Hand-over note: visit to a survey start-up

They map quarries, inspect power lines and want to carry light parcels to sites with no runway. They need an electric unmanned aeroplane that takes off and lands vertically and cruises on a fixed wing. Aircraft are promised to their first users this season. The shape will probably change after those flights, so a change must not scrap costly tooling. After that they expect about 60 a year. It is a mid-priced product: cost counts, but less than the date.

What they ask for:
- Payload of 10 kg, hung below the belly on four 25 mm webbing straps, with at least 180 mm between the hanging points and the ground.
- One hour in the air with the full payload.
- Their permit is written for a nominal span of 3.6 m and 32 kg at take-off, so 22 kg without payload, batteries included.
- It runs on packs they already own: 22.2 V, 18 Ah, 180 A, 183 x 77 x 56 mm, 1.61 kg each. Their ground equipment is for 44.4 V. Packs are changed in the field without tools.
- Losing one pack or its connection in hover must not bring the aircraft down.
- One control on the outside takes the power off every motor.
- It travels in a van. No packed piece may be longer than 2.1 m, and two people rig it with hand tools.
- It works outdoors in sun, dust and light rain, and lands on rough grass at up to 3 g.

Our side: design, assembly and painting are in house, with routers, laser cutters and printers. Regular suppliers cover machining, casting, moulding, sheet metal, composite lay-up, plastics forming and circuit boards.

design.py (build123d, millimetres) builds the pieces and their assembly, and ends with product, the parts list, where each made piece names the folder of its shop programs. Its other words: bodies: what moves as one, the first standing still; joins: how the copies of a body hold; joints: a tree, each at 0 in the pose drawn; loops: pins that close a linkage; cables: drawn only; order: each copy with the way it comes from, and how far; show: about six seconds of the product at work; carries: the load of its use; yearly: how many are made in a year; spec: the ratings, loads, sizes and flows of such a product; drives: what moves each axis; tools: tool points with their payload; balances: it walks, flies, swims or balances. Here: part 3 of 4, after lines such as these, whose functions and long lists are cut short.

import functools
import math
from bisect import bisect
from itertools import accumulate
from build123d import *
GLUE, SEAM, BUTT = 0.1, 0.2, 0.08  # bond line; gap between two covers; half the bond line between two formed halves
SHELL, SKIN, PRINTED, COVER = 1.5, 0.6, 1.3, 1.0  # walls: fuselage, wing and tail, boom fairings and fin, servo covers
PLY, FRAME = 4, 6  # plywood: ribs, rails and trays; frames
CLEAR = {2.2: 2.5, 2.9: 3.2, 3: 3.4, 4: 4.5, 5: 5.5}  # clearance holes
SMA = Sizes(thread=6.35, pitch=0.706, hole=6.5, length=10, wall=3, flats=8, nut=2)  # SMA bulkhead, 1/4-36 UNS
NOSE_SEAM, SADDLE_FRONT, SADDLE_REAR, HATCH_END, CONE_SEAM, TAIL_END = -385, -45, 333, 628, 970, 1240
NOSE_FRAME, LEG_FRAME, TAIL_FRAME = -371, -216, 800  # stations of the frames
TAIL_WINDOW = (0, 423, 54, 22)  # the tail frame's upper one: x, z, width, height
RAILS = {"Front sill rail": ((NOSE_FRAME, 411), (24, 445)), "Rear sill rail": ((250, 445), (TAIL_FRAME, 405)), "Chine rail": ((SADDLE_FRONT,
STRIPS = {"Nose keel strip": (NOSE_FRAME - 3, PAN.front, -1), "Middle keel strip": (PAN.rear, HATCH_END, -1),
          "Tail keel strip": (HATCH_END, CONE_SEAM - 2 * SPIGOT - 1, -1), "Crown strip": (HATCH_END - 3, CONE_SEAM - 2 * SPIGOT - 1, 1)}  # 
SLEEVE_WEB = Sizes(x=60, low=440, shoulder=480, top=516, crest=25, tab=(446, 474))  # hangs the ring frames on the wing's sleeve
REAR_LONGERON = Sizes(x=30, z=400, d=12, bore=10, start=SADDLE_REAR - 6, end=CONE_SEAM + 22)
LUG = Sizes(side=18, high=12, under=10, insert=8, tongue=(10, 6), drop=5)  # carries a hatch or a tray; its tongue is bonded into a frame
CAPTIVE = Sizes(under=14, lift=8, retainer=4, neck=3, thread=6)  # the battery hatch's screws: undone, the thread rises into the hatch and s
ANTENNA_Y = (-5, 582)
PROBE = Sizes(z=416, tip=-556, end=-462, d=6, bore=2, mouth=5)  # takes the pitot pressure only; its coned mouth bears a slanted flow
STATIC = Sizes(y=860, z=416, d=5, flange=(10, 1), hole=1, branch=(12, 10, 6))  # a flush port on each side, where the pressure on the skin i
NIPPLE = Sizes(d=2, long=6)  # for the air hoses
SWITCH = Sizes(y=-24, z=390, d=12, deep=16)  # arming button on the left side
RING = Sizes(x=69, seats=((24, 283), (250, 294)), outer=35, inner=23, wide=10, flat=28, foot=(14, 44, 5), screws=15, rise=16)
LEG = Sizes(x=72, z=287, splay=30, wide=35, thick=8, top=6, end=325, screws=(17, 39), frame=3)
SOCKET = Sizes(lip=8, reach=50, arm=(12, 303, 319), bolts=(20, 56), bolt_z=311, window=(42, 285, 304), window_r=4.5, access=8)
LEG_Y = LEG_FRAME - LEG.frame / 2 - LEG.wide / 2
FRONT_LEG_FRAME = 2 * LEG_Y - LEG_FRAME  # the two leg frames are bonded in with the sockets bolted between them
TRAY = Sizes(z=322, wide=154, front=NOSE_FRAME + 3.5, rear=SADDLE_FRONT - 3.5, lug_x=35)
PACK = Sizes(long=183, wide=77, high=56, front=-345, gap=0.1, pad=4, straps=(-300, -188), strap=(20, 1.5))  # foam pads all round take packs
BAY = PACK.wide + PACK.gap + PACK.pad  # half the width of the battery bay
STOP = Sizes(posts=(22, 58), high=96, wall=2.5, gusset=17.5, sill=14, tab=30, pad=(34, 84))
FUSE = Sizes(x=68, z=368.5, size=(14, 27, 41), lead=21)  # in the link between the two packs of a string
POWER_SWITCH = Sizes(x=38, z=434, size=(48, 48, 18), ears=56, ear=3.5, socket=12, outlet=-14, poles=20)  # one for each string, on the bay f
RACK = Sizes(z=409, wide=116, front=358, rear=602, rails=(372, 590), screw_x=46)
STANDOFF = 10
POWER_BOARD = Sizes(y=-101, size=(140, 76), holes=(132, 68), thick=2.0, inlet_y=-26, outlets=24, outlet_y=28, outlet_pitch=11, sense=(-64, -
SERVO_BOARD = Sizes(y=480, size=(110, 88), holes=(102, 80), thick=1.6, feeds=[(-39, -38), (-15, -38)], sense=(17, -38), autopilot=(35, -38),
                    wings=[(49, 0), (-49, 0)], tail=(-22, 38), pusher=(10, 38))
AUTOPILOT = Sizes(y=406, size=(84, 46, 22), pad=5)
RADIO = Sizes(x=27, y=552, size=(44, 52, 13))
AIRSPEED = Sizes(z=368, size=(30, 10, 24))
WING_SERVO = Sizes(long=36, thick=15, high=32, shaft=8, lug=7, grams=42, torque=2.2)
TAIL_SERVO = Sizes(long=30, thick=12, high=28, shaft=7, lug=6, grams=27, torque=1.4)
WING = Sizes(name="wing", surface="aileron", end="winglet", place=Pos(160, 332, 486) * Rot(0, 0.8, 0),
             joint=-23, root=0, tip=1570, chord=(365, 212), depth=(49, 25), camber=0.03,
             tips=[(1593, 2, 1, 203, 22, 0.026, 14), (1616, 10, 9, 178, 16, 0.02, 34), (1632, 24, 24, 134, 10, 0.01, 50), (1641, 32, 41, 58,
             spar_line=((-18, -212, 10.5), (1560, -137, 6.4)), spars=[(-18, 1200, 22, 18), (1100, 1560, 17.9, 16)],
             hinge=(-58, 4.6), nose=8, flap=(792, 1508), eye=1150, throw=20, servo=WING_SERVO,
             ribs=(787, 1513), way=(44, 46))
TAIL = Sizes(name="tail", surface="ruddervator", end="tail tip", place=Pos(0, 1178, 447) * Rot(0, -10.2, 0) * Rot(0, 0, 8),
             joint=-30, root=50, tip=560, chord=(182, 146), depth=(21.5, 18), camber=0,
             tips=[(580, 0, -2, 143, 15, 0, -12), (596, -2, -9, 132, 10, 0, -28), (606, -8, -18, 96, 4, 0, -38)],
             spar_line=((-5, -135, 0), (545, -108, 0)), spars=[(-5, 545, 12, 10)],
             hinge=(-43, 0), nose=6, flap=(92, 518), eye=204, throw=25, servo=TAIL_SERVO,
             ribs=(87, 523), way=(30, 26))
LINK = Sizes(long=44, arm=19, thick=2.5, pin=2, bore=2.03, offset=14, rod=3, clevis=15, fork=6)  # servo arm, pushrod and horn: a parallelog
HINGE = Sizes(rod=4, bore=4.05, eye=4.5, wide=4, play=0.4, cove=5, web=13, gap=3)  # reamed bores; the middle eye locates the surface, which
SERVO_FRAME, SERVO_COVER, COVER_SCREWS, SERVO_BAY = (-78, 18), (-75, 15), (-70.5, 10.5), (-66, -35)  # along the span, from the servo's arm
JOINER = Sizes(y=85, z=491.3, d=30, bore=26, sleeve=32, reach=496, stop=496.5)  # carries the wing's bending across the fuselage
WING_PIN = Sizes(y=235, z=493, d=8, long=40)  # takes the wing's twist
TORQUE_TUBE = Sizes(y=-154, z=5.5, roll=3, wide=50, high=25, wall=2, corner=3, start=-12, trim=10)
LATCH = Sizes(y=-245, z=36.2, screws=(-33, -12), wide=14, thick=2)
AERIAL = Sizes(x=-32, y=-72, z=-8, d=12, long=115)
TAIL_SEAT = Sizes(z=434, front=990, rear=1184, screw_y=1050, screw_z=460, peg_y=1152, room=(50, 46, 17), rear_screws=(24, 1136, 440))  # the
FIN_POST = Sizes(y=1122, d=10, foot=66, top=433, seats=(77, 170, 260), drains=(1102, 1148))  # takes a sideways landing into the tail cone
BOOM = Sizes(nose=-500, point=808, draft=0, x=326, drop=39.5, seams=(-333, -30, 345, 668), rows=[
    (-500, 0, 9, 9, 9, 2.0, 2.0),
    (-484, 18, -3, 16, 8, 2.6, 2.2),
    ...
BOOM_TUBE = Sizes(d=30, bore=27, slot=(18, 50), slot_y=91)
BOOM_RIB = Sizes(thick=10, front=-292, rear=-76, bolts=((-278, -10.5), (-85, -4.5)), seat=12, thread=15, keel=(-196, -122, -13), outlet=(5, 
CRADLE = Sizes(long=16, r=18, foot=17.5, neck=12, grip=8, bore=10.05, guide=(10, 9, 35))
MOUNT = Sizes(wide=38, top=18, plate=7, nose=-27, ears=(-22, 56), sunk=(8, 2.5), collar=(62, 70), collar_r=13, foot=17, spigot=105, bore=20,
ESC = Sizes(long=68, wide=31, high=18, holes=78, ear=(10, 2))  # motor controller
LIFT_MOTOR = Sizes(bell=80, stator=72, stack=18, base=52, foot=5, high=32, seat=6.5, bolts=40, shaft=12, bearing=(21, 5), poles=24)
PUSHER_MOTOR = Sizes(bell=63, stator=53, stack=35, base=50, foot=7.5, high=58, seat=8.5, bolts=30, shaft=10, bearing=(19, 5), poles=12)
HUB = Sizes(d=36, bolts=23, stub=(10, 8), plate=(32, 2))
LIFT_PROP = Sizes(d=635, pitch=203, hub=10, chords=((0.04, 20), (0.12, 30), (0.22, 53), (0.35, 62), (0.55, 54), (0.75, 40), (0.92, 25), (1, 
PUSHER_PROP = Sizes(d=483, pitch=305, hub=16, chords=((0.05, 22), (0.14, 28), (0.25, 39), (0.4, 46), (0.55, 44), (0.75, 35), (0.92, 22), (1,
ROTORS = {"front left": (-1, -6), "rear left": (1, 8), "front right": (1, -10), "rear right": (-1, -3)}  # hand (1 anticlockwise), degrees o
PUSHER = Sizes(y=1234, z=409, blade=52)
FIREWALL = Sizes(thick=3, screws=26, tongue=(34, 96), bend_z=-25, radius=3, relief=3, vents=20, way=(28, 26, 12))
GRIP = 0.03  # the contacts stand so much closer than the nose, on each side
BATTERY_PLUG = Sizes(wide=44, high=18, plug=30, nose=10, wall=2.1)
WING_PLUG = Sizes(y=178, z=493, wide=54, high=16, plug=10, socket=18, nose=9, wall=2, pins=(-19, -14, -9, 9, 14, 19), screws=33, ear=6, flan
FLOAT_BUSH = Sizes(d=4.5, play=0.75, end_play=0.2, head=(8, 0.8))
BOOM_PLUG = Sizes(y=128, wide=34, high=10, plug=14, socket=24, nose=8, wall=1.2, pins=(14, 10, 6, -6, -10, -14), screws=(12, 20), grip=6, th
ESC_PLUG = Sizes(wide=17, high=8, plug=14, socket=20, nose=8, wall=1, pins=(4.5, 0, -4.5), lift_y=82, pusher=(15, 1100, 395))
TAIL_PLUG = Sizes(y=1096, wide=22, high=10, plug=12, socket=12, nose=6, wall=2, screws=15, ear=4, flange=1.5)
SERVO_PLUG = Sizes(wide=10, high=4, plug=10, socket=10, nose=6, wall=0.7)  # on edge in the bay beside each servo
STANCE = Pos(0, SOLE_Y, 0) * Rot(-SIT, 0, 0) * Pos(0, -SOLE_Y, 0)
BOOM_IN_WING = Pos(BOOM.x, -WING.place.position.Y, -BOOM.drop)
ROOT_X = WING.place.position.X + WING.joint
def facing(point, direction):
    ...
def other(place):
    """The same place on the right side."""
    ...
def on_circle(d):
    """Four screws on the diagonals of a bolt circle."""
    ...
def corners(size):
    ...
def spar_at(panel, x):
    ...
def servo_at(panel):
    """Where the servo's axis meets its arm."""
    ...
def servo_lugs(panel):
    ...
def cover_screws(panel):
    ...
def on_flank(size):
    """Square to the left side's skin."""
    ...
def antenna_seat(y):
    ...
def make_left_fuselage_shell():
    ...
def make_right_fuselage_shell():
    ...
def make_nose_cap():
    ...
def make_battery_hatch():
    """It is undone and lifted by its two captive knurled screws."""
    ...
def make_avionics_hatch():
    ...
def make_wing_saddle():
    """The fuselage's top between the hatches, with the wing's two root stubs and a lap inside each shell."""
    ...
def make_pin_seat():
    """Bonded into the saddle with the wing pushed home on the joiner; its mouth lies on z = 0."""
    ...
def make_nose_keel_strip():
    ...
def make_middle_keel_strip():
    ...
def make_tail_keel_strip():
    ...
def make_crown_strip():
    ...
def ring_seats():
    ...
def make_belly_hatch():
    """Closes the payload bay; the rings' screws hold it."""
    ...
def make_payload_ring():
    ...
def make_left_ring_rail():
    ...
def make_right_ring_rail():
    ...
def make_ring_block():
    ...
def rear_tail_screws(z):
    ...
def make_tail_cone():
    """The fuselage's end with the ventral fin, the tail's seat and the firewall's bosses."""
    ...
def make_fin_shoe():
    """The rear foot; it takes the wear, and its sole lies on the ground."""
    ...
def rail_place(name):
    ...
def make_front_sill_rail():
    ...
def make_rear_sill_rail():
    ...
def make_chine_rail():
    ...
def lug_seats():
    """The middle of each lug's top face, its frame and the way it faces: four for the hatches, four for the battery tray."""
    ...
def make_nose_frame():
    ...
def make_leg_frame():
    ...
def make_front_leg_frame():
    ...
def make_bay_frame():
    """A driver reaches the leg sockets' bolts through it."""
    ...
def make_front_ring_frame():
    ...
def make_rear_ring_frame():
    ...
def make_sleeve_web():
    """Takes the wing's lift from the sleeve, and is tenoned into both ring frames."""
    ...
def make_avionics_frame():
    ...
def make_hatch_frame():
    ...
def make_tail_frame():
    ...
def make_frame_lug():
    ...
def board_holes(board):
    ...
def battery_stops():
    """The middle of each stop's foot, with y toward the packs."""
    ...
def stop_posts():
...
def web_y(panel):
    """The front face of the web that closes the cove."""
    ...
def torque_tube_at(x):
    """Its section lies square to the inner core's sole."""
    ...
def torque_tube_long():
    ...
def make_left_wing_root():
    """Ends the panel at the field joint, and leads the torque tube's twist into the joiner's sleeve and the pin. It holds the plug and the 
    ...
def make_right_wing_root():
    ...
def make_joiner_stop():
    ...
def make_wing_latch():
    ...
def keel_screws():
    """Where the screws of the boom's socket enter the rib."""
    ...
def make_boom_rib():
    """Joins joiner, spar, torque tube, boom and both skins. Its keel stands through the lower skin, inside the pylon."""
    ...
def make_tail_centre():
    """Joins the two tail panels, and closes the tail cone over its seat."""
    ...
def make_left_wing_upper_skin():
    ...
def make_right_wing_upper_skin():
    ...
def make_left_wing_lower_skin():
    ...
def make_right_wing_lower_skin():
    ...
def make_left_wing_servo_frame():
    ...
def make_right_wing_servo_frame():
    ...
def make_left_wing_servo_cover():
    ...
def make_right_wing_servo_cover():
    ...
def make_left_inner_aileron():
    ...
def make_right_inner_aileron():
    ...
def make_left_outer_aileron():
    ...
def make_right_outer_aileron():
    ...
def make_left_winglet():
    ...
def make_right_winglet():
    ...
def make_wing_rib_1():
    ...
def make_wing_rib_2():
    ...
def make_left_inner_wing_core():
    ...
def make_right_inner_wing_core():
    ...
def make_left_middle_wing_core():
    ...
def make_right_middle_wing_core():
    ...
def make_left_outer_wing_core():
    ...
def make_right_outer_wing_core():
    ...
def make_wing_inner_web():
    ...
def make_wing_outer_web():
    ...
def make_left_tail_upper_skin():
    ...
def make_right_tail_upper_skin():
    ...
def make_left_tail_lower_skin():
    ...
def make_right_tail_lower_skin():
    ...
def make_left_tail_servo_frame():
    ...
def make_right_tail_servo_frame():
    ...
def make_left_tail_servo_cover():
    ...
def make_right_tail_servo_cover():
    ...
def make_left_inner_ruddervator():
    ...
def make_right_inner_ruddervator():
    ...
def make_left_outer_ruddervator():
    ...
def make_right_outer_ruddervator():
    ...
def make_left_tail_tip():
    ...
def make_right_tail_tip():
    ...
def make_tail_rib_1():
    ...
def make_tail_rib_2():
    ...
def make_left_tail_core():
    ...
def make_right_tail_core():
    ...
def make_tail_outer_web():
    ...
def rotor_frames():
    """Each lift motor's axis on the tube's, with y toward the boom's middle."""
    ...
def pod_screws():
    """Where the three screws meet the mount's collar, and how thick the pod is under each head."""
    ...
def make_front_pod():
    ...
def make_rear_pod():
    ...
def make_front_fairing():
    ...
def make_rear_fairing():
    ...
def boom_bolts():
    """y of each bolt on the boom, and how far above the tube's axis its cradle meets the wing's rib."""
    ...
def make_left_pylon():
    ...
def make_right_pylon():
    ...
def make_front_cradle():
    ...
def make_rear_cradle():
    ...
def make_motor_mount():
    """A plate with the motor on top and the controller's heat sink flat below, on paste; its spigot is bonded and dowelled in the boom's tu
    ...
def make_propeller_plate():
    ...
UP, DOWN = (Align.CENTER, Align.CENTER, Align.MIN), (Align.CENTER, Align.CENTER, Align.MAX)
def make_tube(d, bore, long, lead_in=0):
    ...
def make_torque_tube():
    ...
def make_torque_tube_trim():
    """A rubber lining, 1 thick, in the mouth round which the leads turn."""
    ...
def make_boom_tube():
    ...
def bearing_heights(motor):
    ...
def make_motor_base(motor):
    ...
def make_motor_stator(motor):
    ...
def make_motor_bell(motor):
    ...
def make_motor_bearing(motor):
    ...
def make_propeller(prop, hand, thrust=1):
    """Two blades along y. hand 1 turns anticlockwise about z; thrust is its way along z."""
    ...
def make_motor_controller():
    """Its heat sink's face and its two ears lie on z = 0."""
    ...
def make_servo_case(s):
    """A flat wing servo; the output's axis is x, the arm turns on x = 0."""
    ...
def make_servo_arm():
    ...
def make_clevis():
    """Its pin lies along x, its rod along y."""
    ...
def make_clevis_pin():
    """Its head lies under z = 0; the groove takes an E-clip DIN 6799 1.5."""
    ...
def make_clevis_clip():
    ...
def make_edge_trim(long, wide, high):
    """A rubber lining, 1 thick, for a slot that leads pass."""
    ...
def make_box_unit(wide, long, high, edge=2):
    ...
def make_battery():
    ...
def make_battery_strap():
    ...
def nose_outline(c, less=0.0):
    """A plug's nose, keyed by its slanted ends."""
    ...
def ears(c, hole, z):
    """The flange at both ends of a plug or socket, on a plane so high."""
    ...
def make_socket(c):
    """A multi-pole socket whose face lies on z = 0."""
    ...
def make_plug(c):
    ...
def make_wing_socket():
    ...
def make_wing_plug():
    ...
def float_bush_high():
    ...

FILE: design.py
def make_float_bush():
    """Its screw clamps it on the recess's floor, and leaves the socket's ear free under its head."""
    head, thick = FLOAT_BUSH.head
    with BuildPart() as bush:
        Cylinder(FLOAT_BUSH.d / 2, float_bush_high(), align=UP)
        with Locations((0, 0, float_bush_high())):
            Cylinder(head / 2, thick, align=DOWN)
            Hole(CLEAR[2.9] / 2)
    return bush.part


def make_tail_socket():
    c = TAIL_PLUG
    with BuildPart() as socket:
        add(make_socket(c))
        extrude(ears(c, CLEAR[2.2], 0), amount=-c.flange)
    return socket.part


def make_boom_socket():
    """Two sunk screws pass between its poles."""
    c = BOOM_PLUG
    with BuildPart() as socket:
        add(make_socket(c))
        with Locations(*[facing((0, -c.high / 2, -along), (0, -1, 0)) for along in c.screws]):
            CounterBoreHole(CLEAR[3] / 2, 3, c.high - c.grip)
    return socket.part


def make_power_switch():
    """Its back lies on z = 0; the battery's plug goes into its face."""
    s = POWER_SWITCH
    with BuildPart() as switch:
        add(make_box_unit(*s.size))
        with BuildSketch():
            SlotCenterToCenter(s.ears, 8)
            with GridLocations(s.ears, 0, 2, 1):
                Circle(CLEAR[2.9] / 2, mode=Mode.SUBTRACT)
        extrude(amount=s.ear)
        extrude(Pos(0, s.socket, s.size[2]) * nose_outline(BATTERY_PLUG, GRIP), amount=-BATTERY_PLUG.nose, mode=Mode.SUBTRACT)
    return switch.part


def make_antenna(outline):
    """Turned about z from its seat, with room for the jack's nut and the SMA thread in its foot."""
    with BuildPart() as antenna:
        with BuildSketch(Plane.XZ):
            Polygon((0, 8), (SMA.thread / 2, 8), (SMA.thread / 2, SMA.nut + 0.3), (5, SMA.nut + 0.3), (5, 0), *outline, (0, outline[-1][1]), align=None)
        revolve(axis=Axis.Z)
        fillet(antenna.edges().group_by(Axis.Z)[-1], 2.5)
    return antenna.part


def make_stub_antenna():
    return make_antenna([(15, 0), (15, 20), (12.5, 25), (11.5, 60)])


def make_radio_aerial():
    return make_antenna([(AERIAL.d / 2, 0), (AERIAL.d / 2, 30), (AERIAL.d / 2 - 1, AERIAL.long)])


def make_antenna_jack():
    with BuildPart() as jack:
        Cylinder(SMA.thread / 2, SMA.length, align=UP)
        with BuildSketch():
            RegularPolygon(SMA.flats / 2, 6, major_radius=False)
        extrude(amount=-2)
        Cylinder(2, 5, align=DOWN)
    return jack.part


def make_airspeed_probe():
    long = PROBE.end - PROBE.tip
    with BuildPart() as probe:
        Cylinder(PROBE.d / 2, long, align=UP)
        Cylinder(NIPPLE.d / 2, NIPPLE.long, align=DOWN)
        with Locations((0, 0, long)):
            CounterSinkHole(PROBE.bore / 2, PROBE.mouth / 2, long - 2, counter_sink_angle=30)
            Hole(NIPPLE.d / 4)
    return probe.part


def static_port_long():
    return SHELL + 0.3 + STATIC.flange[1] + NIPPLE.long


def make_static_port():
    """Its face lies flush with the skin on z = 0, and its flange is bonded behind the shell."""
    flange, thick = STATIC.flange
    with BuildPart() as port:
        Cylinder(NIPPLE.d / 2, static_port_long(), align=DOWN)
        Cylinder(STATIC.d / 2, static_port_long() - NIPPLE.long, align=DOWN)
        with Locations((0, 0, NIPPLE.long - static_port_long())):
            Cylinder(flange / 2, thick, align=UP)
        Hole(STATIC.hole / 2)
    return port.part


def make_hose_branch():
    """Joins the two ports' hoses, so that a sideslip cancels; its back lies on z = 0."""
    wide, long, high = STATIC.branch
    with BuildPart() as branch:
        Box(wide, long, high, align=DOWN)
        with Locations(*[facing((x, way * long / 2, -high / 2), (0, way, 0)) for x, way in ((0, -1), (-wide / 4, 1), (wide / 4, 1))]):
            Cylinder(NIPPLE.d / 2, NIPPLE.long, align=UP)
    return branch.part


def make_arming_switch():
    with BuildPart() as switch:
        Cylinder(SWITCH.d / 2, SWITCH.deep, align=DOWN)
        Cylinder(11, 4, align=UP)
        Cylinder(7, 9, align=UP)
        fillet(switch.edges().group_by(Axis.Z)[-1], 2)
    return switch.part


def make_nut(d, flats, high, collar=0.0):
    with BuildPart() as nut:
        with BuildSketch():
            RegularPolygon(flats / 2, 6, major_radius=False)
        extrude(amount=high)
        if collar:
            Cylinder(0.46 * flats, high + collar, align=UP)
        Cylinder(d / 2, high + collar, align=UP, mode=Mode.SUBTRACT)
    return nut.part


def make_screw(kind, d, long):
    head, high, key = {"cap": {3: (5.5, 3, 2.5), 4: (7, 4, 3), 5: (8.5, 5, 4)}, "button": {3: (5.7, 1.65, 2), 4: (7.6, 2.2, 2.5), 5: (9.5, 2.75, 3)},
                       "pan": {2.2: (4.2, 1.8, 1.5), 2.9: (5.5, 2.4, 2)}, "thumb": {4: (16, 7, 0)}, "captive": {4: (12, 12, 0)}}[kind][d]
    with BuildPart() as screw:
        with BuildSketch(Plane.XZ):
            with BuildLine():
                tip = (0.1 * d, 0.8 * d) if kind == "pan" else (0.38 * d, 0.12 * d)
                neck, shoulder = CAPTIVE.neck / 2, CAPTIVE.thread - long
                shank = [(d / 2, shoulder), (neck, shoulder + 0.5), (neck, 0)] if kind == "captive" else [(d / 2, 0)]
                Polyline((0, high), (0, -long), (tip[0], -long), (d / 2, tip[1] - long), *shank)
                if not key:
                    Polyline(shank[-1], (4, 0), (4, high - 4.5), (head / 2, high - 3.5), (head / 2, high), (0, high))
                else:
                    rim, flat = {"cap": (0.9, 0.45), "button": (0.15, 0.22), "pan": (0.55, 0.33)}[kind]
                    Polyline((d / 2, 0), (head / 2, 0), (head / 2, rim * high))
                    RadiusArc((head / 2, rim * high), (flat * head, high), -0.6 * head)
                    Line((flat * head, high), (0, high))
            make_face()
        revolve(axis=Axis.Z)
        with BuildSketch(Plane.XY.offset(high)):
            if key:
                RegularPolygon(key / 2, 6, major_radius=False)
            else:
                with PolarLocations(head / 2 + 0.3, 16):
                    Circle(0.9)
        extrude(amount=-0.55 * high if key else -4, mode=Mode.SUBTRACT)
    return screw.part


def make_standoff():
    with BuildPart() as standoff:
        Cylinder(0.59 * 5.5, STANDOFF, align=UP)
        chamfer(standoff.edges().filter_by(GeomType.CIRCLE), 0.08 * 5.5)
        with BuildSketch():
            RegularPolygon(5.5 / 2, 6, major_radius=False, rotation=30)
        extrude(amount=STANDOFF, mode=Mode.INTERSECT)
        Cylinder(3 / 2, STANDOFF, align=UP, mode=Mode.SUBTRACT)
    return standoff.part


def make_washer():
    return make_tube(10, 5.3, 1)


def make_insert(d, long):
    with BuildPart() as insert:
        Cylinder(d / 2 + 0.5, long, align=DOWN)
        Hole(d / 2)
    return insert.part


def make_dowel(d, long):
    with BuildPart() as pin:
        Cylinder(d / 2, long, align=UP)
        chamfer(pin.edges().filter_by(GeomType.CIRCLE), d / 10)
    return pin.part


# ---------------------------------------------------------------- where each copy stands, left side first

FLIP, TURN = Rot(180, 0, 0), Rot(0, 0, 180)
SIDES = ("Left", "Right")
PANELS = {"Wing": WING, "Tail": TAIL}
BOOM_PLACE = WING.place * BOOM_IN_WING
MOUNTS = [boom * rotor for boom in (BOOM_PLACE, other(BOOM_PLACE)) for rotor in rotor_frames()]
FIREWALL_PLACE = Pos(0, PUSHER.y, PUSHER.z)
LIFT_BASES = [mount * Pos(Z=MOUNT.top) for mount in MOUNTS]
LIFT_BELLS = [base * Rot(0, 0, parked) for base, (_, parked) in zip(LIFT_BASES, ROTORS.values())]
LIFT_HUBS = [bell * Pos(Z=LIFT_MOTOR.high) for bell in LIFT_BELLS]
PUSHER_BASE = FIREWALL_PLACE * Rot(-90, 0, 0)
PUSHER_BELL = PUSHER_BASE * Rot(0, 0, PUSHER.blade)
PUSHER_HUB = PUSHER_BELL * Pos(Z=PUSHER_MOTOR.high)
PLATES = [*(hub * Pos(Z=LIFT_PROP.hub) for hub in LIFT_HUBS), PUSHER_HUB * Pos(Z=PUSHER_PROP.hub)]
CONTROLLERS = [*(mount * Pos(0, sum(MOUNT.ears) / 2, MOUNT.top - MOUNT.plate) * Rot(0, 180, 0) for mount in MOUNTS), FIREWALL_PLACE * Pos(0, pusher_esc_y(), tongue_top())]
LEGS = [Pos(Y=LEG_Y), Pos(Y=LEG_Y) * TURN]
LUGS = [Pos(at) * Rot(0, 0, 90 - 90 * way) for at, _, way in lug_seats()]
POWER_SWITCHES = [Pos(s * POWER_SWITCH.x, SADDLE_FRONT - FRAME / 2, POWER_SWITCH.z) * Rot(90, 0, 0) for s in (1, -1)]
CORES = {WING: ("inner wing core", "middle wing core", "outer wing core"), TAIL: ("tail core",)}
WEBS = {WING: ("Wing inner web", "Wing outer web"), TAIL: ("Tail outer web",)}
BOARD_POSTS = [(Pos(x, y, z + PLY), board) for board, z in ((POWER_BOARD, TRAY.z), (SERVO_BOARD, RACK.z)) for x, y in board_holes(board)]
AERIAL_SEAT = WING.place * Pos(AERIAL.x, AERIAL.y, AERIAL.z) * FLIP
ANTENNA_SEATS = [*(Pos(antenna_seat(y)) for y in ANTENNA_Y), AERIAL_SEAT, other(AERIAL_SEAT)]
SWITCH_PLACE, STATIC_PLACE = (Pos(X=BUTT) * on_flank(size) for size in (SWITCH, STATIC))
BRANCH_PLACE = Pos(0, TAIL_FRAME, TAIL_WINDOW[1] + TAIL_WINDOW[3] / 2)
BOOM_SOCKET = BOOM_PLACE * Pos(0, BOOM_PLUG.y, BOOM.drop + BOOM_RIB.keel[2] - BOOM_PLUG.high / 2) * Rot(90, 0, 0)
ESC_PLUGS = [*(mount * Pos(0, ESC_PLUG.lift_y, MOUNT.bore_z) * Rot(90, 0, 0) for mount in MOUNTS), Pos(ESC_PLUG.pusher) * Rot(-90, 0, 0) * TURN]
TAIL_SOCKET = Pos(0, TAIL_PLUG.y, TAIL_SEAT.z + TAIL_PLUG.flange)
WALL_SCREWS = [PUSHER_BASE * Pos(x, y) for x, y in corners((2 * FIREWALL.screws,) * 2)]
SOCKET_BOLTS = [Pos(s * x, LEG_Y, SOCKET.bolt_z) * Rot(90, 0, 0) for s in (1, -1) for x in SOCKET.bolts]
RACK_TOP = RACK.z + PLY


def both(*places, turn=Pos()):
    """The places on the left, then on the right, where a piece that isn't symmetric in x takes a turn."""
    return [*places, *(other(place) * turn for place in places)]


def handed(name, place):
    return {f"Left {name}": [place], f"Right {name}": [other(place)]}


def along_x(size, x):
    return Plane((x, size.y, size.z), (0, 1, 0), (1, 0, 0)).location


def longerons(tube):
    return both(facing((tube.x, tube.start, tube.z), (0, 1, 0)))


def spar_place(panel, k):
    start, end = (spar_at(panel, x) for x in panel.spars[k][:2])
    return panel.place * facing(start, end - start)


def spar_sizes(panel, k):
    x0, x1, d, bore = panel.spars[k]
    return d, bore, round((spar_at(panel, x1) - spar_at(panel, x0)).length - 0.5)


def hinge_rod_long(panel):
    return panel.flap[1] - panel.flap[0] + 2 * (HINGE.gap + PLY)


def link_pins(panel):
    """The pins of the servo's arm and of the horn."""
    first = panel.place * Pos(servo_at(panel)) * Pos(Z=-LINK.arm)
    return first, first * Pos(Y=LINK.long)


def servo_socket(panel):
    at, s = servo_at(panel), panel.servo
    return panel.place * Plane((at.X + SERVO_BAY[0], at.Y + s.shaft - s.long / 2, at.Z), (0, 0, 1), (1, 0, 0)).location


def wing_plug_ears(x):
    return both(*[along_x(WING_PLUG, x) * Pos(X=s * WING_PLUG.screws) for s in (1, -1)])


def per_panel(places, turn=Pos()):
    """Left wing, right wing, left tail, right tail."""
    return [place for panel in PANELS.values() for place in both(*places(panel), turn=turn)]


def panel_places(title, panel):
    at, name = panel.place, panel.name
    return {
        **handed(f"{name} upper skin", at * Pos(Z=BUTT)), **handed(f"{name} lower skin", at * Pos(Z=-BUTT)),
        **handed(f"{name} servo frame", at), **handed(f"{name} servo cover", at), **handed(panel.end, at),
        **handed(f"inner {panel.surface}", at), **handed(f"outer {panel.surface}", at),
        **{piece: places for part in CORES[panel] for piece, places in handed(part, at).items()},
        **{f"{title} rib {k + 1}": both(at * Pos(X=x)) for k, x in enumerate(panel.ribs)},
        **{part: both(at * Pos(Y=web_y(panel) + PLY / 2), turn=TURN) for part in WEBS[panel]},
        f"{title} spar": both(spar_place(panel, 0)),
        f"{title} hinge rod": both(at * facing((panel.flap[0] - HINGE.gap - PLY, *panel.hinge), (1, 0, 0))),
        f"{title} servo": both(at * Pos(servo_at(panel)), turn=Rot(0, 180, 0)),
        f"{title} servo arm": both(at * Pos(servo_at(panel)), turn=TURN)}


CLEVIS_PINS = per_panel(lambda p: [pin * Plane((-LINK.fork / 2, 0, 0), (0, 0, 1), (1, 0, 0)).location for pin in link_pins(p)])
PLACES = {
    **handed("fuselage shell", Pos(X=BUTT)),
    **{name: [Pos()] for name in ("Nose cap", "Battery hatch", "Wing saddle", "Avionics hatch", "Belly hatch", "Tail cone", "Fin shoe", "Tail centre")},
    "Nose frame": [Pos(Y=NOSE_FRAME)], "Front leg frame": [Pos(Y=FRONT_LEG_FRAME)], "Leg frame": [Pos(Y=LEG_FRAME)], "Bay frame": [Pos(Y=SADDLE_FRONT)],
    "Front ring frame": [Pos(Y=RING.seats[0][0])], "Rear ring frame": [Pos(Y=RING.seats[1][0])],
    "Avionics frame": [Pos(Y=SADDLE_REAR)], "Hatch frame": [Pos(Y=HATCH_END)], "Tail frame": [Pos(Y=TAIL_FRAME)],
    "Rear longeron": longerons(REAR_LONGERON), "Sleeve web": both(Pos(X=SLEEVE_WEB.x)),
    **{name: both(rail_place(name), turn=Rot(0, 180, 0)) for name in RAILS}, **{name: [Pos()] for name in STRIPS},
    "Fin post": [Pos(0, FIN_POST.y, FIN_POST.foot)],
    "Frame lug": LUGS,
    **{name: [lug * Pos(Z=CAPTIVE.lift + CAPTIVE.retainer) for lug in LUGS[:2]] for name in ("Hatch screw", "Screw retainer")},
    "Lug screw, locking patch": [lug * Pos(Z=PLY) for lug in LUGS[2:]],
    "Insert M4": [*LUGS, *(place for x in LATCH.screws for place in both(WING.place * Pos(x, LATCH.y, LATCH.z))), *map(Pos, rear_tail_screws(TAIL_SEAT.z))],
    "Payload ring": [Pos(seat) for seat in ring_seats()], **handed("ring rail", Pos()),
    "Ring block": [Pos(seat) * Pos(Z=RING.rise) for seat in ring_seats()],
    "Ring screw, thread lock": [Pos(seat) * Pos(0, y, -RING.foot[2]) * FLIP for seat in ring_seats() for y in (-RING.screws, RING.screws)],
    "Leg socket": LEGS, "Leg": [leg * leg_screw(0, 0) * Rot(0, 0, -90) for leg in LEGS], "Leg shoe": LEGS,
    "Socket bolt": [bolt * Pos(Z=-LEG.wide / 2 - LEG.frame) * FLIP for bolt in SOCKET_BOLTS],
    "Socket washer": [bolt * Pos(Z=LEG.wide / 2 + LEG.frame) for bolt in SOCKET_BOLTS],
    "Leg screw": [leg * leg_screw(along, LEG.thick / 2 + SOCKET.lip) for leg in LEGS for along in LEG.screws],
    "Lock nut": [*(bolt * Pos(Z=LEG.wide / 2 + LEG.frame + 1) for bolt in SOCKET_BOLTS), *(leg * leg_screw(along, -LEG.thick / 2) * FLIP for leg in LEGS for along in LEG.screws)],
    "Battery tray": [Pos(Z=TRAY.z)], "Battery stop": battery_stops(), "Battery pad": [stop * Pos(x, PACK.pad / 2, 4) for stop in battery_stops() for x in stop_posts()],
    "Battery": [Pos(s * (PACK.wide / 2 + PACK.gap), PACK.front + PACK.long / 2, TRAY.z + PLY + k * PACK.high) for k in (0, 1) for s in (1, -1)],
    "Chafe strip": both(*[Pos(BAY - PACK.pad / 2, y, TRAY.z + PLY) for y in (LEG_FRAME, FRONT_LEG_FRAME)]), "Battery strap": [Pos(0, y, TRAY.z) for y in PACK.straps],
    "Battery fuse": both(Pos(FUSE.x, PACK.front + PACK.long + FUSE.size[1] / 2, FUSE.z)),
    "Power switch": POWER_SWITCHES, "Battery plug": [switch * Pos(0, POWER_SWITCH.socket, POWER_SWITCH.size[2]) for switch in POWER_SWITCHES],
    "Switch screw": [switch * Pos(s * POWER_SWITCH.ears / 2, 0, POWER_SWITCH.ear) for switch in POWER_SWITCHES for s in (1, -1)],
    "Tray rail": [Pos(0, y, RACK.z) for y in RACK.rails], "Avionics tray": [Pos(Z=RACK.z)],
    "Tray screw": [Pos(x, y, RACK_TOP) for x, y in rack_screws()],
    "Power board": [Pos(0, POWER_BOARD.y, TRAY.z + PLY + STANDOFF)], "Servo board": [Pos(0, SERVO_BOARD.y, RACK_TOP + STANDOFF)],
    "Standoff": [post for post, _ in BOARD_POSTS],
    "Standoff screw, thread lock": [post * Pos(Z=-PLY) * FLIP for post, _ in BOARD_POSTS],
    "Board screw, thread lock": [post * Pos(Z=STANDOFF + board.thick) for post, board in BOARD_POSTS],
    "Damping pad": [Pos(x, AUTOPILOT.y + y, RACK_TOP) for x, y in corners([side - 16 for side in AUTOPILOT.size[:2]])],
    "Autopilot": [Pos(0, AUTOPILOT.y, RACK_TOP + AUTOPILOT.pad)],
    "Satellite receiver": [Pos(RADIO.x, RADIO.y, RACK_TOP)], "Telemetry radio": [Pos(-RADIO.x, RADIO.y, RACK_TOP)],

    "Airspeed sensor": [Pos(0, NOSE_FRAME + (FRAME + AIRSPEED.size[1]) / 2, AIRSPEED.z)],
    "Airspeed probe": [Pos(0, PROBE.end, PROBE.z) * Rot(90, 0, 0)], "Static port": both(STATIC_PLACE), "Hose branch": [BRANCH_PLACE],
    "Stub antenna": ANTENNA_SEATS[:2], "Radio aerial": ANTENNA_SEATS[2:],
    "Antenna jack": [seat * Pos(Z=-SMA.wall) for seat in ANTENNA_SEATS], "Jack nut": ANTENNA_SEATS,
    "Arming button": [SWITCH_PLACE], "Button nut": [SWITCH_PLACE * Pos(Z=-SHELL - GLUE) * FLIP],
    "Fuselage sleeve": [along_x(JOINER, 1 - ROOT_X)], "Wing joiner": [along_x(JOINER, -JOINER.reach)],
    "Wing sleeve": both(along_x(JOINER, ROOT_X + 0.5)), "Joiner stop": both(along_x(JOINER, JOINER.stop)), "Wing pin": both(along_x(WING_PIN, ROOT_X - WING_PIN.long / 2)),
    "Wing socket": both(along_x(WING_PLUG, ROOT_X)), "Wing plug": both(along_x(WING_PLUG, ROOT_X)),
    "Float bush": wing_plug_ears(ROOT_X - WING_PLUG.floors[1]), "Wing socket screw": wing_plug_ears(ROOT_X - WING_PLUG.floors[1] + float_bush_high()),
    "Wing plug screw": [ear * FLIP for ear in wing_plug_ears(ROOT_X + WING_PLUG.floors[0] - WING_PLUG.flange)],
    "Pin seat": both(along_x(WING_PIN, ROOT_X - 0.5)),
    **handed("wing root", WING.place),
    "Wing latch": both(WING.place * Pos(sum(LATCH.screws) / 2, LATCH.y, LATCH.z)),
    **{name: both(WING.place * Pos(x, LATCH.y, LATCH.z + LATCH.thick)) for name, x in zip(("Thumb screw", "Latch screw, thread lock"), LATCH.screws)},
    **panel_places("Wing", WING), **panel_places("Tail", TAIL),
    "Outer wing spar": both(spar_place(WING, 1)), "Boom rib": both(WING.place * Pos(X=BOOM.x)),
    "Torque tube": both(WING.place * torque_tube_at(TORQUE_TUBE.start)),
    "Torque tube trim": both(WING.place * torque_tube_at(TORQUE_TUBE.start + torque_tube_long() - TORQUE_TUBE.trim)),
    **{name: per_panel(lambda p: [servo_socket(p)], turn=TURN) for name in ("Servo socket", "Servo plug")},
    "Servo screw": per_panel(lambda p: [p.place * Pos(x, y, p.hinge[1] - 0.75) * FLIP for x, y in servo_lugs(p)]),
    "Cover screw": per_panel(lambda p: [p.place * Pos(screw) * FLIP for screw in cover_screws(p)]),
    "Clevis": per_panel(lambda p: [pin * turn for pin, turn in zip(link_pins(p), (Pos(), TURN))]),
    "Clevis pin": CLEVIS_PINS, "Clevis clip": [pin * Pos(Z=LINK.fork + 0.07) for pin in CLEVIS_PINS],
    "Pushrod": per_panel(lambda p: [link_pins(p)[0] * facing((0, 9, 0), (0, 1, 0))]),
    "Tail screw, locking patch": [Pos(0, TAIL_SEAT.screw_y, TAIL_SEAT.screw_z)], "Insert M5": [Pos(0, TAIL_SEAT.screw_y, TAIL_SEAT.z)],
    "Rear tail screw, locking patch": [Pos(at) for at in rear_tail_screws(TAIL_SEAT.rear_screws[2])],
    "Tail peg": [Pos(0, TAIL_SEAT.peg_y, TAIL_SEAT.z - 12)],
    "Tail socket": [TAIL_SOCKET], "Tail plug": [TAIL_SOCKET], "Tail socket screw": [TAIL_SOCKET * Pos(X=s * TAIL_PLUG.screws) for s in (1, -1)],
    **{name: both(BOOM_PLACE) for name in ("Boom tube", "Front pod", "Front fairing", "Rear fairing", "Rear pod")},
    **handed("pylon", BOOM_PLACE),
    **{name: both(BOOM_PLACE * Pos(Y=y)) for name, (y, _) in zip(("Front cradle", "Rear cradle"), boom_bolts())},
    "Boom bolt, thread lock": both(*[BOOM_PLACE * Pos(0, y, high - CRADLE.grip) * FLIP for y, high in boom_bolts()]),
    "Boom edge trim": both(BOOM_PLACE * Pos(0, BOOM_TUBE.slot_y, 9.6)),
    "Bolt guide": both(*[BOOM_PLACE * Pos(0, y, -CRADLE.foot) for y, _ in boom_bolts()]),
    "Boom socket": both(BOOM_SOCKET), "Boom plug": both(BOOM_SOCKET), "Controller socket": ESC_PLUGS, "Controller plug": ESC_PLUGS,
    "Boom socket screw, thread lock": both(*[WING.place * Pos(at + (BOOM.x, 0, -BOOM_PLUG.grip)) * FLIP for at in keel_screws()]),
    "Motor mount": MOUNTS, "Mount dowel": [mount * Pos(0, MOUNT.dowel[0], BOOM_TUBE.d / 2 + 1.5 - MOUNT.dowel[2]) for mount in MOUNTS],
    "Pod screw, thread lock": [mount * seat * Pos(Z=thick) for mount in MOUNTS for seat, thick in pod_screws()],
    "Lift motor base": LIFT_BASES, "Lift motor stator": LIFT_BASES, "Lift motor rotor": LIFT_BELLS,
    "Lift motor bearing": [base * Pos(Z=z) for base in LIFT_BASES for z in bearing_heights(LIFT_MOTOR)],
    "Pusher motor base": [PUSHER_BASE], "Pusher motor stator": [PUSHER_BASE], "Pusher motor rotor": [PUSHER_BELL],
    "Pusher motor bearing": [PUSHER_BASE * Pos(Z=z) for z in bearing_heights(PUSHER_MOTOR)],
    "Motor screw, thread lock": [base * Pos(x, y, -under) * FLIP for base, motor, under in (*((base, LIFT_MOTOR, MOUNT.plate - MOUNT.sunk[1]) for base in LIFT_BASES), (PUSHER_BASE, PUSHER_MOTOR, FIREWALL.thick))
                    for x, y in on_circle(motor.bolts)],
    "Motor controller": CONTROLLERS,
    "Controller screw, thread lock": [esc * Pos(0, y, ESC.ear[1]) for esc in CONTROLLERS for y in (-ESC.holes / 2, ESC.holes / 2)],
    **{name: [hub for hub, (hand, _) in zip(LIFT_HUBS, ROTORS.values()) if hand == wanted] for name, wanted in (("Clockwise propeller", -1), ("Anticlockwise propeller", 1))},
    "Pusher propeller": [PUSHER_HUB], "Propeller plate": PLATES,
    "Propeller screw, thread lock": [plate * Pos(x, y, HUB.plate[1]) for plate in PLATES[:4] for x, y in on_circle(HUB.bolts)],
    "Pusher screw, thread lock": [PLATES[4] * Pos(x, y, HUB.plate[1]) for x, y in on_circle(HUB.bolts)],
    "Firewall": [FIREWALL_PLACE], "Firewall edge trim": [FIREWALL_PLACE * Pos(X=FIREWALL.way[0]) * Rot(90, 0, 0)],
    "Firewall screw, thread lock": WALL_SCREWS, "Insert M3": [screw * Pos(Z=-FIREWALL.thick) for screw in WALL_SCREWS]}


def placed(name, piece):
    return [STANCE * place * piece for place in PLACES[name]]


if __name__ == "__main__":
    assembly = Compound(children=[
        *placed("Left fuselage shell", make_left_fuselage_shell()),  # Left fuselage shell
        *placed("Right fuselage shell", make_right_fuselage_shell()),  # Right fuselage shell
        *placed("Nose cap", make_nose_cap()),  # Nose cap
        *placed("Battery hatch", make_battery_hatch()),  # Battery hatch
        *placed("Wing saddle", make_wing_saddle()),  # Wing saddle
        *placed("Avionics hatch", make_avionics_hatch()),  # Avionics hatch
        *placed("Belly hatch", make_belly_hatch()),  # Belly hatch
        *placed("Tail cone", make_tail_cone()),  # Tail cone
        *placed("Fin shoe", make_fin_shoe()),  # Fin shoe
        *placed("Tail centre", make_tail_centre()),  # Tail centre
        *placed("Nose frame", make_nose_frame()),  # Nose frame
        *placed("Front leg frame", make_front_leg_frame()),  # Front leg frame
        *placed("Leg frame", make_leg_frame()),  # Leg frame
        *placed("Bay frame", make_bay_frame()),  # Bay frame
        *placed("Front ring frame", make_front_ring_frame()),  # Front ring frame
        *placed("Rear ring frame", make_rear_ring_frame()),  # Rear ring frame
        *placed("Avionics frame", make_avionics_frame()),  # Avionics frame
        *placed("Hatch frame", make_hatch_frame()),  # Hatch frame
        *placed("Tail frame", make_tail_frame()),  # Tail frame
        *placed("Sleeve web", make_sleeve_web()),  # Sleeve web
        *placed("Front sill rail", make_front_sill_rail()),  # Front sill rail
        *placed("Rear sill rail", make_rear_sill_rail()),  # Rear sill rail
        *placed("Chine rail", make_chine_rail()),  # Chine rail
        *placed("Nose keel strip", make_nose_keel_strip()),  # Nose keel strip
        *placed("Middle keel strip", make_middle_keel_strip()),  # Middle keel strip
        *placed("Tail keel strip", make_tail_keel_strip()),  # Tail keel strip
        *placed("Crown strip", make_crown_strip()),  # Crown strip
        *placed("Rear longeron", make_tube(REAR_LONGERON.d, REAR_LONGERON.bore, REAR_LONGERON.end - REAR_LONGERON.start)),  # Rear longeron
        *placed("Fin post", make_tube(FIN_POST.d, 0, FIN_POST.top - FIN_POST.foot)),  # Fin post
        *placed("Frame lug", make_frame_lug()),  # Frame lug
        *placed("Hatch screw", make_screw("captive", 4, CAPTIVE.lift + CAPTIVE.retainer + CAPTIVE.thread)),  # Hatch screw
        *placed("Screw retainer", make_insert(4, CAPTIVE.retainer)),  # Screw retainer
        *placed("Lug screw, locking patch", make_screw("button", 4, 12)),  # Lug screw, locking patch
        *placed("Insert M4", make_insert(4, LUG.insert)),  # Insert M4
        *placed("Payload ring", make_payload_ring()),  # Payload ring
        *placed("Left ring rail", make_left_ring_rail()),  # Left ring rail
        *placed("Right ring rail", make_right_ring_rail()),  # Right ring rail
        *placed("Ring block", make_ring_block()),  # Ring block
        *placed("Ring screw, thread lock", make_screw("button", 4, 30)),  # Ring screw, thread lock
        *placed("Leg socket", make_leg_socket()),  # Leg socket
        *placed("Leg", make_leg()),  # Leg
        *placed("Leg shoe", make_leg_shoe()),  # Leg shoe
        *placed("Socket bolt", make_screw("cap", 5, 50)),  # Socket bolt
        *placed("Socket washer", make_washer()),  # Socket washer
        *placed("Leg screw", make_screw("button", 5, 25)),  # Leg screw
        *placed("Lock nut", make_nut(5, 8, 4.7, 1.5)),  # Lock nut
        *placed("Battery tray", make_battery_tray()),  # Battery tray
        *placed("Battery stop", make_battery_stop()),  # Battery stop
        *placed("Battery pad", make_box_unit(STOP.pad[0], PACK.pad, STOP.pad[1], 1)),  # Battery pad
        *placed("Battery", make_battery()),  # Battery
        *placed("Chafe strip", make_box_unit(PACK.pad, 12, 92, 1)),  # Chafe strip
        *placed("Battery strap", make_battery_strap()),  # Battery strap
        *placed("Battery fuse", make_box_unit(*FUSE.size)),  # Battery fuse
        *placed("Power switch", make_power_switch()),  # Power switch
        *placed("Switch screw", make_screw("pan", 2.9, 9.5)),  # Switch screw
        *placed("Battery plug", make_plug(BATTERY_PLUG)),  # Battery plug
        *placed("Tray rail", make_tray_rail()),  # Tray rail
        *placed("Avionics tray", make_avionics_tray()),  # Avionics tray
        *placed("Tray screw", make_screw("pan", 2.9, 13)),  # Tray screw
        *placed("Power board", make_power_board()),  # Power board
        *placed("Servo board", make_servo_board()),  # Servo board
        *placed("Standoff", make_standoff()),  # Standoff
        *placed("Standoff screw, thread lock", make_screw("button", 3, 8)),  # Standoff screw, thread lock
        *placed("Board screw, thread lock", make_screw("button", 3, 6)),  # Board screw, thread lock
        *placed("Damping pad", make_box_unit(15, 15, AUTOPILOT.pad)),  # Damping pad
        *placed("Autopilot", make_box_unit(*AUTOPILOT.size, 5)),  # Autopilot
        *placed("Satellite receiver", make_box_unit(*RADIO.size)),  # Satellite receiver
        *placed("Telemetry radio", make_box_unit(*RADIO.size)),  # Telemetry radio
        *placed("Airspeed sensor", make_box_unit(*AIRSPEED.size)),  # Airspeed sensor
        *placed("Airspeed probe", make_airspeed_probe()),  # Airspeed probe
        *placed("Static port", make_static_port()),  # Static port
        *placed("Hose branch", make_hose_branch()),  # Hose branch
        *placed("Stub antenna", make_stub_antenna()),  # Stub antenna
        *placed("Radio aerial", make_radio_aerial()),  # Radio aerial
        *placed("Antenna jack", make_antenna_jack()),  # Antenna jack
        *placed("Jack nut", make_nut(SMA.thread, SMA.flats, SMA.nut)),  # Jack nut
        *placed("Arming button", make_arming_switch()),  # Arming button
        *placed("Button nut", make_nut(SWITCH.d, 14, 2)),  # Button nut
        *placed("Fuselage sleeve", make_tube(JOINER.sleeve, JOINER.d + 0.1, 2 * ROOT_X - 2)),  # Fuselage sleeve
        *placed("Wing joiner", make_tube(JOINER.d, JOINER.bore, 2 * JOINER.reach, 1)),  # Wing joiner
        *placed("Wing sleeve", make_tube(JOINER.sleeve, JOINER.d + 0.1, JOINER.reach + 5 - ROOT_X)),  # Wing sleeve
        *placed("Joiner stop", make_joiner_stop()),  # Joiner stop
        *placed("Wing pin", make_dowel(WING_PIN.d, WING_PIN.long)),  # Wing pin
        *placed("Pin seat", make_pin_seat()),  # Pin seat
        *placed("Wing socket", make_wing_socket()),  # Wing socket
        *placed("Float bush", make_float_bush()),  # Float bush
        *placed("Wing socket screw", make_screw("pan", 2.9, 13)),  # Wing socket screw
        *placed("Wing plug", make_wing_plug()),  # Wing plug
        *placed("Wing plug screw", make_screw("pan", 2.9, 9.5)),  # Wing plug screw
        *placed("Left wing root", make_left_wing_root()),  # Left wing root
        *placed("Right wing root", make_right_wing_root()),  # Right wing root
        *placed("Wing latch", make_wing_latch()),  # Wing latch
        *placed("Thumb screw", make_screw("thumb", 4, 10)),  # Thumb screw
        *placed("Latch screw, thread lock", make_screw("button", 4, 10)),  # Latch screw, thread lock
        *placed("Left wing upper skin", make_left_wing_upper_skin()),  # Left wing upper skin
        *placed("Right wing upper skin", make_right_wing_upper_skin()),  # Right wing upper skin
        *placed("Left wing lower skin", make_left_wing_lower_skin()),  # Left wing lower skin
        *placed("Right wing lower skin", make_right_wing_lower_skin()),  # Right wing lower skin
        *placed("Left wing servo frame", make_left_wing_servo_frame()),  # Left wing servo frame
        *placed("Right wing servo frame", make_right_wing_servo_frame()),  # Right wing servo frame
        *placed("Left wing servo cover", make_left_wing_servo_cover()),  # Left wing servo cover
        *placed("Right wing servo cover", make_right_wing_servo_cover()),  # Right wing servo cover
        *placed("Left winglet", make_left_winglet()),  # Left winglet
        *placed("Right winglet", make_right_winglet()),  # Right winglet
        *placed("Left inner aileron", make_left_inner_aileron()),  # Left inner aileron
        *placed("Right inner aileron", make_right_inner_aileron()),  # Right inner aileron
        *placed("Left outer aileron", make_left_outer_aileron()),  # Left outer aileron
        *placed("Right outer aileron", make_right_outer_aileron()),  # Right outer aileron
        *placed("Wing rib 1", make_wing_rib_1()),  # Wing rib 1
        *placed("Wing rib 2", make_wing_rib_2()),  # Wing rib 2
        *placed("Left inner wing core", make_left_inner_wing_core()),  # Left inner wing core
        *placed("Right inner wing core", make_right_inner_wing_core()),  # Right inner wing core
        *placed("Left middle wing core", make_left_middle_wing_core()),  # Left middle wing core
        *placed("Right middle wing core", make_right_middle_wing_core()),  # Right middle wing core
        *placed("Left outer wing core", make_left_outer_wing_core()),  # Left outer wing core
        *placed("Right outer wing core", make_right_outer_wing_core()),  # Right outer wing core
        *placed("Wing inner web", make_wing_inner_web()),  # Wing inner web
        *placed("Wing outer web", make_wing_outer_web()),  # Wing outer web
        *placed("Wing spar", make_tube(*spar_sizes(WING, 0))),  # Wing spar
        *placed("Wing hinge rod", make_tube(HINGE.rod, 0, hinge_rod_long(WING), 0.8)),  # Wing hinge rod
        *placed("Wing servo", make_servo_case(WING_SERVO)),  # Wing servo
        *placed("Wing servo arm", make_servo_arm()),  # Wing servo arm
        *placed("Left tail upper skin", make_left_tail_upper_skin()),  # Left tail upper skin
        *placed("Right tail upper skin", make_right_tail_upper_skin()),  # Right tail upper skin
        *placed("Left tail lower skin", make_left_tail_lower_skin()),  # Left tail lower skin
        *placed("Right tail lower skin", make_right_tail_lower_skin()),  # Right tail lower skin
        *placed("Left tail servo frame", make_left_tail_servo_frame()),  # Left tail servo frame
        *placed("Right tail servo frame", make_right_tail_servo_frame()),  # Right tail servo frame
        *placed("Left tail servo cover", make_left_tail_servo_cover()),  # Left tail servo cover
        *placed("Right tail servo cover", make_right_tail_servo_cover()),  # Right tail servo cover
        *placed("Left tail tip", make_left_tail_tip()),  # Left tail tip
        *placed("Right tail tip", make_right_tail_tip()),  # Right tail tip
        *placed("Left inner ruddervator", make_left_inner_ruddervator()),  # Left inner ruddervator
        *placed("Right inner ruddervator", make_right_inner_ruddervator()),  # Right inner ruddervator
        *placed("Left outer ruddervator", make_left_outer_ruddervator()),  # Left outer ruddervator
        *placed("Right outer ruddervator", make_right_outer_ruddervator()),  # Right outer ruddervator
        *placed("Tail rib 1", make_tail_rib_1()),  # Tail rib 1
        *placed("Tail rib 2", make_tail_rib_2()),  # Tail rib 2
        *placed("Left tail core", make_left_tail_core()),  # Left tail core
        *placed("Right tail core", make_right_tail_core()),  # Right tail core
        *placed("Tail outer web", make_tail_outer_web()),  # Tail outer web
        *placed("Tail spar", make_tube(*spar_sizes(TAIL, 0))),  # Tail spar
        *placed("Tail hinge rod", make_tube(HINGE.rod, 0, hinge_rod_long(TAIL), 0.8)),  # Tail hinge rod
        *placed("Tail servo", make_servo_case(TAIL_SERVO)),  # Tail servo
        *placed("Tail servo arm", make_servo_arm()),  # Tail servo arm
        *placed("Outer wing spar", make_tube(*spar_sizes(WING, 1))),  # Outer wing spar
        *placed("Boom rib", make_boom_rib()),  # Boom rib
        *placed("Torque tube", make_torque_tube()),  # Torque tube
        *placed("Torque tube trim", make_torque_tube_trim()),  # Torque tube trim
        *placed("Servo socket", make_socket(SERVO_PLUG)),  # Servo socket
        *placed("Servo plug", make_plug(SERVO_PLUG)),  # Servo plug
        *placed("Servo screw", make_screw("pan", 2.2, 6.5)),  # Servo screw
        *placed("Cover screw", make_screw("pan", 2.2, 9.5)),  # Cover screw
        *placed("Clevis", make_clevis()),  # Clevis
        *placed("Clevis pin", make_clevis_pin()),  # Clevis pin
        *placed("Clevis clip", make_clevis_clip()),  # Clevis clip
        *placed("Pushrod", make_tube(LINK.rod, 0, LINK.long - 18)),  # Pushrod
        *placed("Tail screw, locking patch", make_screw("button", 5, 35)),  # Tail screw, locking patch
        *placed("Insert M5", make_insert(5, 10)),  # Insert M5
        *placed("Rear tail screw, locking patch", make_screw("button", 4, 12)),  # Rear tail screw, locking patch
        *placed("Tail peg", make_dowel(WING_PIN.d, 20)),  # Tail peg
        *placed("Tail socket", make_tail_socket()),  # Tail socket
        *placed("Tail socket screw", make_screw("pan", 2.2, 6.5)),  # Tail socket screw
        *placed("Tail plug", make_plug(TAIL_PLUG)),  # Tail plug
        *placed("Boom tube", make_boom_tube()),  # Boom tube
        *placed("Front pod", make_front_pod()),  # Front pod
        *placed("Front fairing", make_front_fairing()),  # Front fairing
        *placed("Rear fairing", make_rear_fairing()),  # Rear fairing
        *placed("Rear pod", make_rear_pod()),  # Rear pod
        *placed("Left pylon", make_left_pylon()),  # Left pylon
        *placed("Right pylon", make_right_pylon()),  # Right pylon
        *placed("Front cradle", make_front_cradle()),  # Front cradle
        *placed("Rear cradle", make_rear_cradle()),  # Rear cradle
        *placed("Boom bolt, thread lock", make_screw("cap", 5, 20)),  # Boom bolt, thread lock
        *placed("Boom edge trim", make_edge_trim(*BOOM_TUBE.slot[::-1], 5.6)),  # Boom edge trim
        *placed("Bolt guide", make_tube(*CRADLE.guide, 0.2)),  # Bolt guide
        *placed("Boom socket", make_boom_socket()),  # Boom socket
        *placed("Boom socket screw, thread lock", make_screw("cap", 3, 12)),  # Boom socket screw, thread lock
        *placed("Boom plug", make_plug(BOOM_PLUG)),  # Boom plug
        *placed("Controller socket", make_socket(ESC_PLUG)),  # Controller socket
        *placed("Controller plug", make_plug(ESC_PLUG)),  # Controller plug
        *placed("Motor mount", make_motor_mount()),  # Motor mount
        *placed("Mount dowel", make_dowel(*MOUNT.dowel[1:])),  # Mount dowel
        *placed("Pod screw, thread lock", make_screw("button", 3, 8)),  # Pod screw, thread lock
        *placed("Lift motor base", make_motor_base(LIFT_MOTOR)),  # Lift motor base
        *placed("Lift motor stator", make_motor_stator(LIFT_MOTOR)),  # Lift motor stator
        *placed("Lift motor rotor", make_motor_bell(LIFT_MOTOR)),  # Lift motor rotor
        *placed("Lift motor bearing", make_motor_bearing(LIFT_MOTOR)),  # Lift motor bearing
        *placed("Pusher motor base", make_motor_base(PUSHER_MOTOR)),  # Pusher motor base
        *placed("Pusher motor stator", make_motor_stator(PUSHER_MOTOR)),  # Pusher motor stator
        *placed("Pusher motor rotor", make_motor_bell(PUSHER_MOTOR)),  # Pusher motor rotor
        *placed("Pusher motor bearing", make_motor_bearing(PUSHER_MOTOR)),  # Pusher motor bearing
        *placed("Motor screw, thread lock", make_screw("button", 4, 10)),  # Motor screw, thread lock
        *placed("Motor controller", make_motor_controller()),  # Motor controller
        *placed("Controller screw, thread lock", make_screw("cap", 3, 6)),  # Controller screw, thread lock
        *placed("Clockwise propeller", make_propeller(LIFT_PROP, -1)),  # Clockwise propeller
        *placed("Anticlockwise propeller", make_propeller(LIFT_PROP, 1)),  # Anticlockwise propeller
        *placed("Pusher propeller", make_propeller(PUSHER_PROP, -1, -1)),  # Pusher propeller
        *placed("Propeller plate", make_propeller_plate()),  # Propeller plate
        *placed("Propeller screw, thread lock", make_screw("cap", 3, 18)),  # Propeller screw, thread lock
        *placed("Pusher screw, thread lock", make_screw("cap", 3, 25)),  # Pusher screw, thread lock
        *placed("Firewall", make_firewall()),  # Firewall
        *placed("Firewall edge trim", make_edge_trim(*FIREWALL.way[1:], FIREWALL.thick)),  # Firewall edge trim
        *placed("Firewall screw, thread lock", make_screw("cap", 3, 8)),  # Firewall screw, thread lock
        *placed("Insert M3", make_insert(3, 6)),  # Insert M3
    ])


# ---------------------------------------------------------------- names, points and steps for the product

def copies(name, *numbers):
    """The copies of a piece: all, or those with these places in its list."""
    return [f"{name}-{k + 1}" for k in numbers or range(len(PLACES[name]))]


def one(name, k=0):
    return copies(name, k)[0]


def share(name, k, among):
    """The k-th of so many equal shares of a piece's copies."""
    count = len(PLACES[name]) // among
    return copies(name)[k * count:(k + 1) * count]


def sided(name, side):
    """The copy on the left (0) or right (1) of a piece that is handed, or the same on both sides."""
    return one(name, side) if name in PLACES else one(f"{SIDES[side]} {name}")


def point(place, *at):
    return [round(v, 3) for v in (STANCE * place * Pos(*at)).position]


def heading(place, *way):
    return [round(v, 6) for v in ((STANCE * place * Pos(*way)).position - (STANCE * place).position).normalized()]


def put(names, way=None, travel=60, place=Pos()):
    step = {"put": [names] if isinstance(names, str) else names}
    return {**step, "from": heading(place, *way), "travel": travel} if way else step


def put_by(names, *moves, place=Pos()):
    """In along several straight moves, listed from the piece's place outward."""
    return {**put(names), "path": [[round(v * Vector(move).length, 3) for v in heading(place, *move)] for move in moves]}


def put_axial(names, travel=30, sense=1):
    """Screws, nuts, pins and inserts: each comes along its own axis."""
    ways = {}
    for name in names:
        piece, number = name.rsplit("-", 1)
        ways.setdefault(tuple(heading(PLACES[piece][int(number) - 1], 0, 0, sense)), []).append(name)
    return [{"put": together, "from": list(way), "travel": travel} for way, together in ways.items()]


def group(name, steps, *way):
    return [{"group": name, "steps": steps}, put("@" + name, *way)]


LEFT, RIGHT, AFT, AHEAD, ABOVE, BELOW = (1, 0, 0), (-1, 0, 0), (0, 1, 0), (0, -1, 0), (0, 0, 1), (0, 0, -1)
OUTBOARD, INBOARD = (LEFT, RIGHT), (RIGHT, LEFT)
SURFACES = [(title, panel, side, f"{SIDES[side].lower()} {panel.surface}") for title, panel in PANELS.items() for side in (0, 1)]


# ---------------------------------------------------------------- pieces

WHITE, BLACK, SILVER, CARBON = "#eef0ea paint", "black plastic", "aluminium", "#1c1c1e plastic"
ALLOY, STRONG_ALLOY = "aluminium 6061-T6", "aluminium 7075-T6"


def made(material, finish, *names):
    """A name that begins in lower case stands for a left and a right piece."""
    full = [f"{side} {name}".strip() for name in names for side in (SIDES if name[0].islower() else [""])]
    return {name: {"folder": name.lower().replace(" ", "_"), "material": material, "finish": finish} for name in full}


def unit(name, finish, material, grams, threads=()):
    return {"bought": name, "finish": finish, "material": material, "grams": grams, **({"threads": list(threads)} if threads else {})}


def carbon(d, bore, long, extra=""):
    name = f"carbon fibre tube {d:g} x {bore:g} x {long:g}" if bore else f"carbon fibre rod {d:g} x {long:g}"
    return unit(name + extra, CARBON, "carbon fibre", round(1.55e-3 * math.pi / 4 * (d ** 2 - bore ** 2) * long, 1))


def thread(d, pitch, at, z0, z1, male=False):
    return {"male": male, "d": d, "pitch": pitch, "from": [*at, z0], "to": [*at, z1]}


def motor_pieces(title, name, motor, grams):
    base, stator, bearing, rotor = grams
    return {f"{title} motor base": unit(name, "#18181a paint", "aluminium", base, [thread(4, 0.7, at, 0, motor.foot) for at in on_circle(motor.bolts)]),
            f"{title} motor stator": unit(name, "copper", "electrical steel", stator),
            f"{title} motor bearing": unit(name, "steel", "bearing steel", bearing),
            f"{title} motor rotor": unit(name, "#18181a paint", "steel", rotor, [thread(3, 0.5, at, motor.high, motor.high - motor.seat) for at in on_circle(HUB.bolts)])}


def servo_pieces(title, s):
    name = f"digital wing servo {s.long} x {s.thick} x {s.high}, 7.4 V, {s.torque} N m, steel gears 300:1, ball-raced output, potentiometer, O-ring seals"
    return {f"{title} servo": unit(name, "#2a2c30 paint", "aluminium", s.grams), f"{title} servo arm": unit(name, "#b01e1e paint", "aluminium", 4)}


PIECES = {
    **made("PC", WHITE, "fuselage shell", *(f"{panel.name} {half} skin" for panel in PANELS.values() for half in ("upper", "lower"))),
    **made("PA12", WHITE, "Nose cap", "Battery hatch", "Wing saddle", "Avionics hatch", "Belly hatch", "Tail cone", "Fin shoe", "Tail centre", "wing root",
           "Front pod", "Front fairing", "pylon", "Rear fairing", "Rear pod",
           *(name for p in PANELS.values() for name in (p.end, f"inner {p.surface}", f"outer {p.surface}", f"{p.name} servo cover"))),
    **made("PA12", "#d8d8d2 plastic", "Frame lug", "Tray rail", "Battery stop", "wing servo frame", "tail servo frame", *STRIPS),
    **made("foam", "#9cc4e4 foam", *CORES[WING], *CORES[TAIL]),  # rigid closed-cell board
    **made("PA12", "#151515 paint", "Payload ring", "Leg shoe", "ring rail"),
    **made("plywood", "birch", "Nose frame", "Bay frame", "Front ring frame", "Rear ring frame", "Avionics frame", "Hatch frame", "Tail frame",
           "Battery tray", "Avionics tray", "Joiner stop", *RAILS, *(name for name in PLACES if name.endswith("web") or name[:-2].endswith(" rib"))),
